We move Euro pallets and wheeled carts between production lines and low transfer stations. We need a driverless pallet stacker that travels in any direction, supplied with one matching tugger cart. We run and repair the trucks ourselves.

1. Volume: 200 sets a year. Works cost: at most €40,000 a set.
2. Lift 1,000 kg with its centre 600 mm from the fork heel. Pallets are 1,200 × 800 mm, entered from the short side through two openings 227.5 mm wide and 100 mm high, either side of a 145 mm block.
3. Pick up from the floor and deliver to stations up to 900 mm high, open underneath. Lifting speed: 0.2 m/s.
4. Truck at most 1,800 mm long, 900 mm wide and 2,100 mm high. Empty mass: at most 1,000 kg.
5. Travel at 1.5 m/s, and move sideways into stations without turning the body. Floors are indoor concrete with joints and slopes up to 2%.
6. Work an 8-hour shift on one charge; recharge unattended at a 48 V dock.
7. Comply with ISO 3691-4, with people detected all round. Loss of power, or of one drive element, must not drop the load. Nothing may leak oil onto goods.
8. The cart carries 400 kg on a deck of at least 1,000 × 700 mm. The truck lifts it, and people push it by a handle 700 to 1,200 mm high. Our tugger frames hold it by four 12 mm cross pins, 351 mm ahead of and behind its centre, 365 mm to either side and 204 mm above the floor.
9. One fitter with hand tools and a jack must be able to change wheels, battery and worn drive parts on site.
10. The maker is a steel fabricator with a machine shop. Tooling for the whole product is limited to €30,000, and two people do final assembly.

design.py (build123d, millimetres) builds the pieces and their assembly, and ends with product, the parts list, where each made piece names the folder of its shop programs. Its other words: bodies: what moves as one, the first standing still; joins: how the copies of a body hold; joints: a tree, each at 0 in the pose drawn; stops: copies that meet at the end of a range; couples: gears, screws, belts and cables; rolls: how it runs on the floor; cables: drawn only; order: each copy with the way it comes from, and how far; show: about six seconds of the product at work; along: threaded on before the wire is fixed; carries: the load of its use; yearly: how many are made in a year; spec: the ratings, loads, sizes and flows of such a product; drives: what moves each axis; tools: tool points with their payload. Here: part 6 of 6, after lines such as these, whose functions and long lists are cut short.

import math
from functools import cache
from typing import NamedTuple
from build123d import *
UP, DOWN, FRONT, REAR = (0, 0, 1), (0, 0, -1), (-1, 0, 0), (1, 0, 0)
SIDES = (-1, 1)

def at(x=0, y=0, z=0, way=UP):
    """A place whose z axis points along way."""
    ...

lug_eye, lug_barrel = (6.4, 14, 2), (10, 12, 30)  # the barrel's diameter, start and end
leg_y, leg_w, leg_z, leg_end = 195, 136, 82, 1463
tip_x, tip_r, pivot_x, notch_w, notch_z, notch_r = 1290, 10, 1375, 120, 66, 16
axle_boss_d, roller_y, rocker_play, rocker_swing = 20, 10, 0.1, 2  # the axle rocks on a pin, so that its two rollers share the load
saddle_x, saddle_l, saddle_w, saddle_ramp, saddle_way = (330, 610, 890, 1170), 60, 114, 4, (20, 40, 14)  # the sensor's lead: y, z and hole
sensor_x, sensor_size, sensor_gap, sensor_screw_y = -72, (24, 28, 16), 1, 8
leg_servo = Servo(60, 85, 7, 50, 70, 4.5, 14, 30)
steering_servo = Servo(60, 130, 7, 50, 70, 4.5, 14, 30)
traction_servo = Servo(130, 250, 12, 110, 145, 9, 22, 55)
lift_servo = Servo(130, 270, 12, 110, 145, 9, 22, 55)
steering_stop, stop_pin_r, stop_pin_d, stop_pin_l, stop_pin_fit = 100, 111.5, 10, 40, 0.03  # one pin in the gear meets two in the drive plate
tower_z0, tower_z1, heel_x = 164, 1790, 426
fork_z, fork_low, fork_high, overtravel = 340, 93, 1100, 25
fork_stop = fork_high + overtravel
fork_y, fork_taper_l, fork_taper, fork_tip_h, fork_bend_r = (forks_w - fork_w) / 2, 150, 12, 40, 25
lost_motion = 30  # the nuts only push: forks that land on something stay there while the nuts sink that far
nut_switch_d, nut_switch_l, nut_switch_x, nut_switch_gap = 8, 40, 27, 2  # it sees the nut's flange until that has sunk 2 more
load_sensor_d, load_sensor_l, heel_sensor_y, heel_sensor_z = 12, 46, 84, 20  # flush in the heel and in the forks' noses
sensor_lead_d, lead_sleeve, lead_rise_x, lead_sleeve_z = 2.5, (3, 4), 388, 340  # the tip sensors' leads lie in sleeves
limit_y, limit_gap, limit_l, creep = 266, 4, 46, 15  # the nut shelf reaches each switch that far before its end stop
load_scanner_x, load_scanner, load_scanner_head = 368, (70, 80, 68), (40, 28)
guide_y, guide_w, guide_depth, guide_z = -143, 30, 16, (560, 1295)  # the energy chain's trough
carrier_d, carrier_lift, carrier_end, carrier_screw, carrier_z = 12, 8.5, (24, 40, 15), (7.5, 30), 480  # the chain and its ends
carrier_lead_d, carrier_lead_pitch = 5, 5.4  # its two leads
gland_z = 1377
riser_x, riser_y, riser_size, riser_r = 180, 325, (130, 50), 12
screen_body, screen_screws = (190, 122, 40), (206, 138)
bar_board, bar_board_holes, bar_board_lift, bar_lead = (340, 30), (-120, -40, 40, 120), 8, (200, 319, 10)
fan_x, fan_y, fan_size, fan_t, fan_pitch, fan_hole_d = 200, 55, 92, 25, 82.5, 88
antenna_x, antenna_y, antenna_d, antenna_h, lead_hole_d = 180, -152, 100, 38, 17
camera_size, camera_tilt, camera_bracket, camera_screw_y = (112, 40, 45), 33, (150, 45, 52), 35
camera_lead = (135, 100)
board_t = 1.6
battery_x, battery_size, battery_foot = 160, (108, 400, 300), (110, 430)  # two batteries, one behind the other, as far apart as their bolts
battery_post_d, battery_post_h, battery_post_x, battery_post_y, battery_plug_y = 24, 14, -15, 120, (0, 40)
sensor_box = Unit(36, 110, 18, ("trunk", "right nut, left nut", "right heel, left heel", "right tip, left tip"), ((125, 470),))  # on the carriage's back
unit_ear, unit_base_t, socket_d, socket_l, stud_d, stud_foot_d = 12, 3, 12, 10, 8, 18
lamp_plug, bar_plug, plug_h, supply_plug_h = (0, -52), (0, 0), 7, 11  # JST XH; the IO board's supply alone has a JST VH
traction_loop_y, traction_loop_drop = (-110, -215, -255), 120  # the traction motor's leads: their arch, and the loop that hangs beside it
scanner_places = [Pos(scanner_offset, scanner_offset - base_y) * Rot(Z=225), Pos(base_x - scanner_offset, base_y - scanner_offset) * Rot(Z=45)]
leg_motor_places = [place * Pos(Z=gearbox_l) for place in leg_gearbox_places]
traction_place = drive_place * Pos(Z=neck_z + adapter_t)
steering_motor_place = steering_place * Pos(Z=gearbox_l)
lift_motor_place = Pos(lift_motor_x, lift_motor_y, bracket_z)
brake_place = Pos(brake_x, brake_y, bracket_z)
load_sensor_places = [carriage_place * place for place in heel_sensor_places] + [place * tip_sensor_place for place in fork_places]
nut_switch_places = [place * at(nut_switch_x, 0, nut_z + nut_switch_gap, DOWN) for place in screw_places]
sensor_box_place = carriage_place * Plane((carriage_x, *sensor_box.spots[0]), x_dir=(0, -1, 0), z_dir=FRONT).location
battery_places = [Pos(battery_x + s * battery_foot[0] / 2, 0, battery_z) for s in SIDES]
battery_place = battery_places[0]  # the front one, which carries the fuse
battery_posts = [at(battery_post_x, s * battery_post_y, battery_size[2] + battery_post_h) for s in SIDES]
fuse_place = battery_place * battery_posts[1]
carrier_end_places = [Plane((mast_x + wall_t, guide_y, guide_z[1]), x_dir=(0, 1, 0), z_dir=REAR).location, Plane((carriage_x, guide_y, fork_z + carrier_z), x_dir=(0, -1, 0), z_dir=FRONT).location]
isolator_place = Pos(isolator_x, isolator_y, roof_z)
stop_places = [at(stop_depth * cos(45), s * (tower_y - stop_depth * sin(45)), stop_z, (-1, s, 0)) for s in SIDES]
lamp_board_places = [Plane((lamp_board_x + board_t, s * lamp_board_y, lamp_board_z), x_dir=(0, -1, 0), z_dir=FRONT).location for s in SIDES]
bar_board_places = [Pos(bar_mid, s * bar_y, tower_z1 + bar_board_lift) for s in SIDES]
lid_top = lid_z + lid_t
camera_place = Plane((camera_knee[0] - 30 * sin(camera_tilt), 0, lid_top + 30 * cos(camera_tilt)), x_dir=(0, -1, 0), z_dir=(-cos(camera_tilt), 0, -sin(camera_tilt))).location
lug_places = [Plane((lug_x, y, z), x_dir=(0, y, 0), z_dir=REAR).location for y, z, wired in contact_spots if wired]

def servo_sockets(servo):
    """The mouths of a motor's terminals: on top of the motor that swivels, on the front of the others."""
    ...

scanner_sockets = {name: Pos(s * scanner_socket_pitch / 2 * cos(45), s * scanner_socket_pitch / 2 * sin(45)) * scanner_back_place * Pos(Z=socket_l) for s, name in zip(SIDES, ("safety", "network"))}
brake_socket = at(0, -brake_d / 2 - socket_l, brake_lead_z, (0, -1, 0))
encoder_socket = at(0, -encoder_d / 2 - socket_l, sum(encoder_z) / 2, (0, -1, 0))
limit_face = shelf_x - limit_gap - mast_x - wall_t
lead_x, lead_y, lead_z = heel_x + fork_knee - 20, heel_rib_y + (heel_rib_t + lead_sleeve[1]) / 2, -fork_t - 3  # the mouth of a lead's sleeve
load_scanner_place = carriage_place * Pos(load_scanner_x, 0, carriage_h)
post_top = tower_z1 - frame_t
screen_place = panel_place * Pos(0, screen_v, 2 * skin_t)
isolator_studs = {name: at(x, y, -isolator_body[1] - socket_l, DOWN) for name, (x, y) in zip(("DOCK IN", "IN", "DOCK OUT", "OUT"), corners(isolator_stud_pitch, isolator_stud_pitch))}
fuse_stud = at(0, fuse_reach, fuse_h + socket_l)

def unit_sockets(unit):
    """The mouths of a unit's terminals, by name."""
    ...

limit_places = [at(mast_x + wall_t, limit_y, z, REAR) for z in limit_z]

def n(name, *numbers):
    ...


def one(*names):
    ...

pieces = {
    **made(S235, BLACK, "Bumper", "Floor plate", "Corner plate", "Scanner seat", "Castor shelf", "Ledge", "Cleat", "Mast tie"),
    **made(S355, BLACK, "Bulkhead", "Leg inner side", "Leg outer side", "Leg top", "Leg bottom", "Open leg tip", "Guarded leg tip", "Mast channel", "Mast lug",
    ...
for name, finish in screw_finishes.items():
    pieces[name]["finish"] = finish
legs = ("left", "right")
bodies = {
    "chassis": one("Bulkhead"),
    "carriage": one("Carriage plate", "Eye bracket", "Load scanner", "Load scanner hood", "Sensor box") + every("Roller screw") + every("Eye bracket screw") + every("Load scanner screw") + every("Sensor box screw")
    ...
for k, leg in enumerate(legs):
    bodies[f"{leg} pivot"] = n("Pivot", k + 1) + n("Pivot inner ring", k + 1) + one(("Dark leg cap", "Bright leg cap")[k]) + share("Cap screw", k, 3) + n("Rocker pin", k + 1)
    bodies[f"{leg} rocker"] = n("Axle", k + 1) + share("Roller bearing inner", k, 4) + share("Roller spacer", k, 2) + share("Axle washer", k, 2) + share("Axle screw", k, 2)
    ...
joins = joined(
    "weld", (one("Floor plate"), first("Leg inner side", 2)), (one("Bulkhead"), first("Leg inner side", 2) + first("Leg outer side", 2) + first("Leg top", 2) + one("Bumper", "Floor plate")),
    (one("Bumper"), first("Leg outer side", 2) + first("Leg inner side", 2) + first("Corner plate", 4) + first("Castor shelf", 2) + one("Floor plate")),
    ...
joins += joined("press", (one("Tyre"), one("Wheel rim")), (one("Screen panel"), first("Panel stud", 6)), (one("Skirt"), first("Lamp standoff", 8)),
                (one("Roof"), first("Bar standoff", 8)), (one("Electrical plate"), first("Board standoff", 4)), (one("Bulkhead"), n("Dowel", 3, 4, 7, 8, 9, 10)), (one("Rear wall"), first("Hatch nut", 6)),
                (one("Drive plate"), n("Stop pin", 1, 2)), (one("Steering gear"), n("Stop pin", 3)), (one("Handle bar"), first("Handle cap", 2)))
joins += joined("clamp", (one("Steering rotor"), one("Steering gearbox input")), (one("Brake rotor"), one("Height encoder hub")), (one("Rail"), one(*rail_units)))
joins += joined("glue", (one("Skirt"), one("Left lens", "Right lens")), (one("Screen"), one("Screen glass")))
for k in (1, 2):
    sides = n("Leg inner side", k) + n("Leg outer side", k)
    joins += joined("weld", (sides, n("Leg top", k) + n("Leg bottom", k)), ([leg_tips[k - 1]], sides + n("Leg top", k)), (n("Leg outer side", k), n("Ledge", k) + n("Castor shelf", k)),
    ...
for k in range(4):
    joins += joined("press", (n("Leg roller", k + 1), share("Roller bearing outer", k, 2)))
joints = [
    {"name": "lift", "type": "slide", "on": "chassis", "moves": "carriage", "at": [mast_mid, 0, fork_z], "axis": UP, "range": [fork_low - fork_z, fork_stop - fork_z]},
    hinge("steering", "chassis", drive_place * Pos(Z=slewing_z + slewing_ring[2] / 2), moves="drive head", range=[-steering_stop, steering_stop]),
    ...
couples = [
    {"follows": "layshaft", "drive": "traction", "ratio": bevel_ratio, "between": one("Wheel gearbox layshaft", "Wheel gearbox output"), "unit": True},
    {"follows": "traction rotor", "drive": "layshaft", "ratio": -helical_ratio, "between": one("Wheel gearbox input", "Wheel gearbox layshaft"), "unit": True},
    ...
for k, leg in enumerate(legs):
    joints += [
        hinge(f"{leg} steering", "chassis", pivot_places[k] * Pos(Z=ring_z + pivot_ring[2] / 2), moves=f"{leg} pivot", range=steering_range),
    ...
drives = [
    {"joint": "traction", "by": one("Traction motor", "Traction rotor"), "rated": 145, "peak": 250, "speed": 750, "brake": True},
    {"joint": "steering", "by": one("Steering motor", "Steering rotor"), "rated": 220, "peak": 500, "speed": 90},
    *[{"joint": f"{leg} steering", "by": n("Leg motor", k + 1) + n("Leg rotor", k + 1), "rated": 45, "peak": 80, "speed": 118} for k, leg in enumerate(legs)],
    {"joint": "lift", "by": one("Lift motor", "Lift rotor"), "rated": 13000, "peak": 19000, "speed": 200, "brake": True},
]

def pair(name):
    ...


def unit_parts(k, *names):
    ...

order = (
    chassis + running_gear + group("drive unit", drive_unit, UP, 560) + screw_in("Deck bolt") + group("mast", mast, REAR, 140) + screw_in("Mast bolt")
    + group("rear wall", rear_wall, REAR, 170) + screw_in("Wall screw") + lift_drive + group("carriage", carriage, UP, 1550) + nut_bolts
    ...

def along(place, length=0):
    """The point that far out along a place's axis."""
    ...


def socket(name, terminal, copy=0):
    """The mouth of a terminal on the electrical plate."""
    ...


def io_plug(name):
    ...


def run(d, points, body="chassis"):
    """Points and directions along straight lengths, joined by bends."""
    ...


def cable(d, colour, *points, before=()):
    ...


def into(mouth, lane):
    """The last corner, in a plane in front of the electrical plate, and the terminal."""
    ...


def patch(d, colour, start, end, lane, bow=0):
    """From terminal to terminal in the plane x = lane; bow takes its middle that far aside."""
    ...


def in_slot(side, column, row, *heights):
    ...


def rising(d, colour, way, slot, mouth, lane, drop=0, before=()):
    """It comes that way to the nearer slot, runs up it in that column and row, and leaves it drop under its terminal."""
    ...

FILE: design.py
def traction_cable(d, colour, name, *route, mouth=None):
    """It arches from the top of the motor and hangs in a loop, free as far as the battery's shelf, so that this whole length takes the steering's twist."""
    head = along(traction_place * servo_sockets(traction_servo)[name])
    crown = head.Z + 85 + 0.8 * head.Y
    way = [(head.X, y, z) for y, z in zip(traction_loop_y, (crown, crown, crown - traction_loop_drop))]
    return rising(d, colour, way, route[0], mouth or socket("Power drive", name, TRACTION), *route[1:], before=run(d, [head, head + (0, 0, 15)], "drive head"))


def from_motor(place, servo, name, x, y):
    """Forward from the terminal to x, and outward to y."""
    lead = along(place * servo_sockets(servo)[name])
    return [lead, (x, lead.Y, lead.Z), (x, y, lead.Z)]


def from_scanner(k, name, out, y, z):
    """From an angled plug inward, and up through the scanner's blind sector."""
    s, place = SIDES[k], scanner_places[k] * scanner_sockets[name]
    turn = along(place, out)
    return [along(place), turn, (turn.X, s * y, turn.Z), (turn.X - 45 * s, s * y, z - 50), (turn.X - 45 * s, s * y, z)]


def from_lug(k):
    s, (d, _, end) = SIDES[k], lug_barrel
    lug = along(lug_places[k] * Pos(end, 0, d / 2 + 0.5))
    return [lug, lug + (0, 16 * s, 0), (lug.X, 118 * s, 114), (96, 200 * s, 114), (96, 200 * s, 205), (96, 285 * s, 205)]


def from_pivot(s):
    """Along the leg, through its saddles."""
    lead, (y, z, _) = Vector(pivot_x + sensor_x - sensor_size[0] / 2, s * leg_y, notch_z - sensor_size[2] / 2), saddle_way
    return [lead, lead - (15, 0, 0), (saddle_x[-1] + saddle_l, lead.Y + y, z), (86, lead.Y + y, z), (86, lead.Y + y, 270), (86, s * 290, 270)]


def from_brake(mouth, out):
    return [along(brake_place * mouth), along(brake_place * mouth, out)]


def to_sensor_box(d, way, name, lane):
    """A lead that rides on the carriage."""
    return {"d": d, "finish": f"{DARK} rubber", "through": run(d, [*way, *into(box_socket(name), lane)], "carriage")}


def box_socket(name):
    return along(sensor_box_place * unit_sockets(sensor_box)[name])


def from_heel(k):
    """Up beside the heel rib, in the slot of the belt guard."""
    lead = along(load_sensor_places[k], -load_sensor_l)
    return [lead, (368, lead.Y, lead.Z), (368, lead.Y, fork_z + 392)]


def from_tip(k):
    """Through its sleeve in the fork's inner corner, beside the leg, and up the other side of the heel rib."""
    s, lead = SIDES[k], along(load_sensor_places[k + 2], -load_sensor_l)
    y, z = s * lead_y, fork_z + lead_z
    return [lead, lead - (15, 0, 0), (lead_x + 70, y + 27 * s, z), (lead_x + 10, y, z), (lead_rise_x, y, z), (lead_rise_x, y, fork_z + 380)]


def from_nut_switch(k, y):
    lead = along(nut_switch_places[k], -nut_switch_l)
    return [lead, lead + (0, 0, 11), (lead.X, y, lead.Z + 11)]


def from_energy_chain(s):
    """One of its two leads, from the fixed end through the wall and the electrical plate."""
    end = fixed_end + (0, s * carrier_lead_pitch / 2, 0)
    return [end, end + (0, 0, 48), (end.X + 10, end.Y, gland_z), (250, end.Y, gland_z)]


def into_energy_chain(colour, s, *way):
    end = moving_end + (0, s * carrier_lead_pitch / 2, 0)
    return {"d": carrier_lead_d, "finish": f"{colour} rubber", "through": run(carrier_lead_d, [*way, (end.X, end.Y, Vector(way[-1]).Z), end], "carriage")}


def from_lamp(k):
    lead = along(lamp_board_places[k] * at(*lamp_plug, -plug_h))
    return [lead, (45, lead.Y, lead.Z), (45, SIDES[k] * riser_y, 295)]


def from_bar(k, z):
    lead, (x, y, _) = along(bar_board_places[k] * at(*bar_plug, board_t + plug_h)), bar_lead
    return [lead, lead + (0, 0, 13), (x, SIDES[k] * y, lead.Z + 13), (x, SIDES[k] * y, z)]


def from_fan(s, x, y):
    lead = Vector(fan_x - fan_size / 2, s * fan_y + 30, post_top - fan_t / 2)
    return [lead, (x, lead.Y, lead.Z), (x, y, 1730)]


def from_stop(k, back, z):
    turn = along(stop_places[k], -back)
    return [along(stop_places[k], -44), turn, (turn.X, turn.Y, z)]


def from_limit(k, x):
    lead = along(limit_places[k], limit_face - limit_l)
    return [lead, (x, lead.Y, lead.Z)]


def from_screen(s, out):
    place = screen_place * at(-40 * s, 30, -screen_body[2] - socket_l, DOWN)
    return [along(place), along(place, out)]


def from_isolator(name, drop=45):
    stud = along(isolator_place * isolator_studs[name])
    return [stud, stud - (0, 0, drop)]


def from_camera(z):
    plug = along(camera_place * at(-camera_size[0] / 2 - socket_l, 0, 15))
    return [plug, (plug.X, camera_lead[1], plug.Z), (*camera_lead, plug.Z + 8), (*camera_lead, z)]


RED, DARK, ORANGE, GREEN, YELLOW, VIOLET, SLATE = "#b0281e", "black", "#e07818", "#2f8f4e", "#d8c62a", "#6a3d9a", "#6d7278"
TRACTION, LIFT, MAIN, CHARGE, LEFT, MIDDLE, RIGHT = 0, 1, 0, 1, 0, 1, 2  # copies of the power drive, the contactor and the steering drive
minus_post, plus_post = along(battery_place * battery_posts[0]), along(fuse_place * fuse_stud)
battery_plug = along(battery_place * Pos(battery_post_x, battery_plug_y[0], battery_size[2] + socket_l))
battery_links = [along(place * Pos(battery_post_x, battery_plug_y[1], battery_size[2] + socket_l)) for place in battery_places]
scanner_plug = along(load_scanner_place * at(0, -load_scanner[1] / 2 - socket_l, 20))
fixed_end, moving_end = (along(place, carrier_lift) for place in carrier_end_places)
carrier_r = (moving_end.X - fixed_end.X) / 2

# Rails. The chassis is joined to neither pole. Single cores: 10 across is 25 mm2, 8 is 16 mm2; they end in lugs on studs.
#   51.2 V: two batteries in parallel > 150 A fuse on the front one's post > isolator on the roof > 125 A fuse > main contactor > distribution block > each power drive by two
#     cores of 25 mm2. The precharge resistor bridges the contactor, with a 5 A fuse at each end of its leads.
#     The lift motor takes 70 A, 105 A peak; the traction motor 45 A, 78 A peak: three cores of 16 mm2 each, a brake and an encoder cable.
#     The lift drive's chopper puts into the braking resistor what a full battery can't take: 1.7 kW when the rated load is lowered.
#   51.2 V: distribution block > 40 A fuse > three steering drives in a row (motors of 10 A, 23 A peak, and twice 5 A); 2 x 6 mm2.
#   51.2 V, 60 A: charging contacts > the isolator's second pole > 80 A fuse > charge contactor > 80 A fuse; 16 mm2. The battery is off the
#     contacts until the robot has docked. Behind that pole, a 10 A fuse takes the dock's voltage to the converter's second input, which
#     wakes a truck whose battery is flat. With the isolator locked open, the truck is dead in its dock too.
#   24 V, 12.5 A: 10 A fuse > converter > fused terminal block > computer 40 W; safety controller with scanners, sensors, coils, the
#     drives' logic and three brakes 155 W; switch 20 W; wireless client 5 W; screen 10 W; IO board 36 W: 270 W in all.
# The safety controller reads and feeds both stop buttons, both safety scanners, both limit switches, both pivot sensors, the height
# encoder and, by the sensor box, the carriage's six sensors. It alone feeds the travel brake, the lift motor's brake and the safety brake,
# each on both poles. It closes the precharge relay before the main contactor. Its bus cable to the drives carries their safe torque off,
# 24 V and the motors' safe positions.
# Every stop, by button or scanner, is a safe stop 1: the contactor stays closed while the drives brake on a ramp that the controller
# watches, 1 m/s2 lengthwise. At rest, or at once if the ramp is missed, it drops the three brakes, safe torque off and both contactors.
# It drops the lift's brakes too when the height encoder and the lift motor disagree, as they do if any belt fails, and stops the truck
# when a pivot and its motor disagree. While a limit switch sees the carriage, the lift may only creep on toward that stop.
# When a lift-off switch loses its nut, lowering stops within 20 of the lost motion. A load is lifted only when both heel sensors see it, and
# the lift's current weighs it; the truck stops when a tip sensor sees something ahead, or a heel sensor loses a load that is carried.
# Without power, the load is let down from the door on the two brakes' levers, or wound by a ratchet on the safety brake's hexagon.
# The computer reads both batteries by CAN, and the three scanners and the camera by Ethernet through the switch, which feeds the load
# scanner and the camera. Its outputs work the IO board: two lamps, two light bars, two fans and the sounder.
# The traction motor's five leads are torsion cable for 180 degrees a metre each way, and have their first tie in the battery shelf's slot.
# Otherwise the cables are tied to the frame every 150 and end in plugs or lugs; ties, plugs and the studs' lugs aren't drawn
cables = [
    # battery and charging
    cable(10, RED, plus_post, plus_post + (0, 0, 45), *in_slot(1, 3, 0, 1170, 1630), *reversed(from_isolator("IN"))),
    cable(10, RED, *from_isolator("OUT"), *in_slot(1, 4, 0, 1630, 1210), *into(socket("Fuse holder", "IN"), 194)),
    patch(10, RED, socket("Fuse holder", "MAIN"), socket("Contactor", "IN", MAIN), 168),
    patch(10, RED, socket("Contactor", "OUT", MAIN), socket("Distribution block", "PLUS"), 164, 60),
    cable(10, DARK, minus_post, minus_post + (0, 0, 75), *into(socket("Distribution block", "MINUS"), 168)),
    *[cable(10, colour, along(battery_places[0] * post) + (battery_post_d / 2, 0, -7), along(battery_places[1] * post) - (battery_post_d / 2, 0, 7))
      for colour, post in zip((DARK, RED), battery_posts)],
    patch(10, RED, socket("Distribution block", "LIFT PLUS"), socket("Power drive", "PLUS", LIFT), 146),
    patch(10, DARK, socket("Distribution block", "LIFT MINUS"), socket("Power drive", "MINUS", LIFT), 142),
    patch(10, RED, socket("Distribution block", "TRACTION PLUS"), socket("Power drive", "PLUS", TRACTION), 138),
    patch(10, DARK, socket("Distribution block", "TRACTION MINUS"), socket("Power drive", "MINUS", TRACTION), 136, 20),
    patch(12, DARK, socket("Distribution block", "steering"), socket("Steering drive", "supply in", LEFT), 182),
    patch(12, DARK, socket("Steering drive", "supply out", LEFT), socket("Steering drive", "supply in", MIDDLE), 136),
    patch(12, DARK, socket("Steering drive", "supply out", MIDDLE), socket("Steering drive", "supply in", RIGHT), 190, 20),
    patch(10, DARK, socket("Power drive", "resistor", LIFT), socket("Braking resistor", "drive"), 116),
    patch(3, RED, socket("Fuse holder", "precharge"), socket("Precharge resistor", "in"), 194),
    patch(3, RED, socket("Precharge resistor", "out"), socket("Distribution block", "precharge"), 142),
    cable(8, RED, *from_lug(1), *in_slot(1, 2, 1, 205, 1580), *reversed(from_isolator("DOCK IN", 100))),
    cable(8, RED, *from_isolator("DOCK OUT", 100), *in_slot(1, 7, 2, 1580, 1360), (200, 190, 1300), *into(socket("Fuse holder", "DOCK IN"), 204)),
    patch(8, RED, socket("Fuse holder", "DOCK OUT"), socket("Contactor", "IN", CHARGE), 174),
    patch(8, RED, socket("Contactor", "OUT", CHARGE), socket("Fuse holder", "CHARGE"), 174),
    cable(8, DARK, *from_lug(0), *in_slot(-1, 5, 1, 205, minus_post.Z - 7), minus_post - (0, 70, 7), minus_post - (0, 12, 7)),
    # 24 V
    patch(4, RED, socket("Fuse holder", "wake"), socket("Converter", "dock"), 190),
    patch(4, RED, socket("Fuse holder", "converter"), socket("Converter", "feed"), 126),
    cable(4, DARK, *reversed(into(socket("Distribution block", "converter"), 206)), (206, 160, 1240), *into(socket("Converter", "return"), 206)),
    patch(8, SLATE, socket("Converter", "output"), socket("Terminal block", "feed"), 192),
    patch(5, SLATE, socket("Terminal block", "computer"), socket("Computer", "supply"), 134),
    patch(7, SLATE, socket("Terminal block", "safety"), socket("Safety controller", "supply"), 140, 60),
    patch(4, SLATE, socket("Terminal block", "switch"), socket("Network switch", "supply"), 174),
    patch(4, SLATE, socket("Terminal block", "wireless"), socket("Wireless client", "supply"), 160),
    patch(5, SLATE, socket("Terminal block", "board"), io_plug("supply"), 206),
    cable(4, SLATE, *from_screen(1, 20), *into(socket("Terminal block", "screen"), 208)),
    # motors
    traction_cable(8, ORANGE, "U", (4, 1), 164, 120),
    traction_cable(8, ORANGE, "V", (4, 0), 180, 160),
    traction_cable(8, ORANGE, "W", (1, 0), 182),
    traction_cable(6, GREEN, "encoder", (5, 0), 176),
    rising(8, ORANGE, from_motor(lift_motor_place, lift_servo, "U", 60, 235), (3, 0), socket("Power drive", "U", LIFT), 180, 160),
    rising(8, ORANGE, from_motor(lift_motor_place, lift_servo, "V", 60, 235), (2, 0), socket("Power drive", "V", LIFT), 146),
    rising(8, ORANGE, from_motor(lift_motor_place, lift_servo, "W", 60, 235), (0, 2), socket("Power drive", "W", LIFT), 130),
    rising(6, GREEN, from_motor(lift_motor_place, lift_servo, "encoder", 60, 235), (0, 0), socket("Power drive", "encoder", LIFT), 188, 160),
    rising(8, ORANGE, from_motor(steering_motor_place, steering_servo, "motor", 38, -200), (1, 1), socket("Steering drive", "motor", MIDDLE), 202, 150),
    rising(6, GREEN, from_motor(steering_motor_place, steering_servo, "encoder", 38, -200), (0, 0), socket("Steering drive", "encoder", MIDDLE), 208),
    rising(7, ORANGE, from_motor(leg_motor_places[0], leg_servo, "motor", 68, -300), (0, 2), socket("Steering drive", "motor", LEFT), 204),
    rising(6, GREEN, from_motor(leg_motor_places[0], leg_servo, "encoder", 68, -300), (3, 0), socket("Steering drive", "encoder", LEFT), 208),
    rising(7, ORANGE, from_motor(leg_motor_places[1], leg_servo, "motor", 68, 300), (6, 1), socket("Steering drive", "motor", RIGHT), 160, 140),
    rising(6, GREEN, from_motor(leg_motor_places[1], leg_servo, "encoder", 68, 300), (1, 2), socket("Steering drive", "encoder", RIGHT), 74),
    # safety
    cable(5, YELLOW, *from_stop(0, 135, 1440), *into(socket("Safety controller", "left stop"), 124)),
    cable(5, YELLOW, *from_stop(1, 155, 1480), *into(socket("Safety controller", "right stop"), 150)),
    rising(5, YELLOW, from_scanner(0, "safety", 22, 292, 285), (3, 1), socket("Safety controller", "left scanner"), 118),
    rising(5, YELLOW, from_scanner(1, "safety", 22, 292, 300), (3, 1), socket("Safety controller", "right scanner"), 128),
    rising(4, YELLOW, from_limit(0, 250), (7, 0), socket("Safety controller", "lower limit"), 114, 160),
    cable(4, YELLOW, *from_limit(1, 168), *into(socket("Safety controller", "upper limit"), 128)),
    rising(4, YELLOW, from_pivot(-1), (1, 2), socket("Safety controller", "left pivot"), 156, 150),
    rising(4, YELLOW, from_pivot(1), (1, 0), socket("Safety controller", "right pivot"), 116),
    rising(5, YELLOW, from_brake(encoder_socket, 25), (6, 0), socket("Safety controller", "height"), 130),
    rising(5, YELLOW, from_brake(brake_socket, 15), (6, 2), socket("Safety controller", "safety brake"), 120),
    rising(5, YELLOW, from_motor(lift_motor_place, lift_servo, "brake", 60, 235), (2, 2), socket("Safety controller", "lift brake"), 122),
    traction_cable(5, YELLOW, "brake", (2, 0), 148, 160, mouth=socket("Safety controller", "travel brake")),
    patch(4, YELLOW, socket("Safety controller", "precharge"), socket("Precharge resistor", "coil"), 154),
    patch(4, YELLOW, socket("Safety controller", "main"), socket("Contactor", "coil", MAIN), 154, 30),
    cable(4, YELLOW, *reversed(into(socket("Safety controller", "charge"), 154)), (190, 80, 1310), *into(socket("Contactor", "coil", CHARGE), 190)),
    # bus and network
    patch(5, VIOLET, socket("Computer", "bus"), socket("Safety controller", "computer"), 152),
    patch(6, VIOLET, socket("Safety controller", "drives"), socket("Steering drive", "bus in", LEFT), 146),
    patch(6, VIOLET, socket("Steering drive", "bus out", LEFT), socket("Steering drive", "bus in", MIDDLE), 146),
    patch(6, VIOLET, socket("Steering drive", "bus out", MIDDLE), socket("Steering drive", "bus in", RIGHT), 206, 20),
    patch(6, VIOLET, socket("Steering drive", "bus out", RIGHT), socket("Power drive", "bus in", TRACTION), 172),
    patch(6, VIOLET, socket("Power drive", "bus out", TRACTION), socket("Power drive", "bus in", LIFT), 134),
    cable(5, VIOLET, battery_plug, battery_plug + (0, 0, 50), (130, -120, 1400), *into(socket("Computer", "battery"), 190)),
    cable(5, VIOLET, battery_links[0], *[plug + (0, 0, 25) for plug in battery_links], battery_links[1]),
    cable(6, SLATE, *from_screen(-1, 22), *into(socket("Computer", "screen"), 188)),
    patch(5, GREEN, socket("Computer", "network"), socket("Network switch", "computer"), 130),
    patch(5, GREEN, socket("Network switch", "wireless"), socket("Wireless client", "network"), 170),
    rising(5, GREEN, from_scanner(0, "network", 34, 280, 305), (4, 2), socket("Network switch", "left scanner"), 170),
    rising(5, GREEN, from_scanner(1, "network", 34, 280, 285), (5, 1), socket("Network switch", "right scanner"), 168),
    cable(5, GREEN, *from_camera(1760), *into(socket("Network switch", "camera"), 168)),
    cable(4, DARK, (antenna_x, antenna_y, lid_top - 16), (antenna_x, antenna_y, 1745), (160, 120, 1700), *into(socket("Wireless client", "antenna"), 176)),
    # the carriage
    *[to_sensor_box(sensor_lead_d, from_heel(k), f"{leg} heel", 358) for k, leg in enumerate(legs)],
    *[to_sensor_box(sensor_lead_d, from_tip(k), f"{leg} tip", 352) for k, leg in enumerate(legs)],
    *[to_sensor_box(sensor_lead_d, from_nut_switch(k, y), f"{leg} nut", 360) for k, (leg, y) in enumerate(zip(legs, (60, 165)))],
    into_energy_chain(YELLOW, 1, *reversed(into(box_socket("trunk"), 345)), (345, -80, fork_z + 540)),
    into_energy_chain(GREEN, -1, scanner_plug, scanner_plug - (0, 40, 0)),
    {"d": carrier_d, "finish": "black plastic", "through": [
        ["carriage", list(moving_end), DOWN], ["chassis", [moving_end.X, guide_y, guide_z[0]], DOWN], ["chassis", [fixed_end.X + carrier_r, guide_y, guide_z[0] - carrier_r], FRONT],
        ["chassis", [fixed_end.X, guide_y, guide_z[0]], UP], ["chassis", list(fixed_end), UP]]},
    cable(carrier_lead_d, YELLOW, *from_energy_chain(1), (160, -20, 1460), *into(socket("Safety controller", "carriage"), 138)),
    cable(carrier_lead_d, GREEN, *from_energy_chain(-1), (140, 0, 1560), *into(socket("Network switch", "carriage"), 170)),
    # lamps, fans and sounder
    patch(5, SLATE, socket("Computer", "board"), io_plug("control"), 184),
    patch(3, SLATE, io_plug("sounder"), socket("Sounder", "supply"), 228),
    rising(4, DARK, from_lamp(0), (2, 1), io_plug("left lamp"), 236),
    rising(4, DARK, from_lamp(1), (5, 2), io_plug("right lamp"), 244),
    cable(3, DARK, *from_bar(0, 1680), *into(io_plug("left bar"), 200)),
    cable(3, DARK, *from_bar(1, 1750), *into(io_plug("right bar"), 242)),
    cable(3, DARK, *from_fan(-1, 138, 110), *into(io_plug("left fan"), 202)),
    cable(3, DARK, *from_fan(1, 130, 120), *into(io_plug("right fan"), 244)),
]

product = {
    "name": "Pallet robot",
    "yearly": 200,
    "pieces": pieces,
    "bodies": bodies,
    "joins": joins,
    "joints": joints,
    "couples": couples,
    "stops": [{"joint": "lift", "at": fork_low - fork_z, "between": one("Carriage plate", "Fork pad")}, {"joint": "lift", "at": fork_stop - fork_z, "between": one("Cheek", "Buffer")},
              *[{"joint": "steering", "at": s * steering_stop, "between": n("Stop pin", 3, k + 1)} for k, s in enumerate(SIDES)],
              *[{"joint": f"{leg} rocker", "at": s * rocker_swing, "between": unit_parts(k + 1, "Axle", "Pivot")} for k, leg in enumerate(legs) for s in SIDES],
              *[{"joint": f"{leg} nut", "at": 0, "between": unit_parts(k + 1, "Ball nut", "Nut pad")} for k, leg in enumerate(legs)],
              *[{"joint": f"{leg} nut", "at": -lost_motion, "between": n("Nut washer", 2 * k + 1) + n("Nut shelf", k + 1)} for k, leg in enumerate(legs)]],
    "drives": drives,
    "rolls": {"along": FRONT, "wheels": [["traction", "Tyre-1"], *[[f"leg roller {k}", f"Leg roller-{k}"] for k in (1, 2, 3, 4)], *[[f"{leg} castor wheel", f"Castor wheel-{k + 1}"] for k, leg in enumerate(legs)]], "driven_by": "traction"},
    "tools": [{"on": "Fork top-1", "at": [heel_x + 600, 0, fork_z], "payload_kg": 1000}],
    "carries": [{"on": pair("Fork top"), "newtons": 9810}],
    "cables": cables,
    "order": order,
    "show": [
        {"move": {"traction": -300}, "seconds": 1.2},
        {"move": {"steering": 90, "left steering": 90, "right steering": 90}, "seconds": 1},
        {"move": {"steering": 0, "left steering": 0, "right steering": 0}, "seconds": 1},
        {"move": {"lift": 700}, "seconds": 2},
        {"move": {"lift": -125}, "seconds": 2},
    ],
    "spec": {
        "grams": 860000,
        "volts": 48,
        "run_hours": 8,
        "loads": [{"on": f"Fork top-{k + 1}", "newtons": 4905, "way": DOWN, "at": [heel_x + 600, s * fork_y, fork_z]} for k, s in enumerate(SIDES)],
    },
}
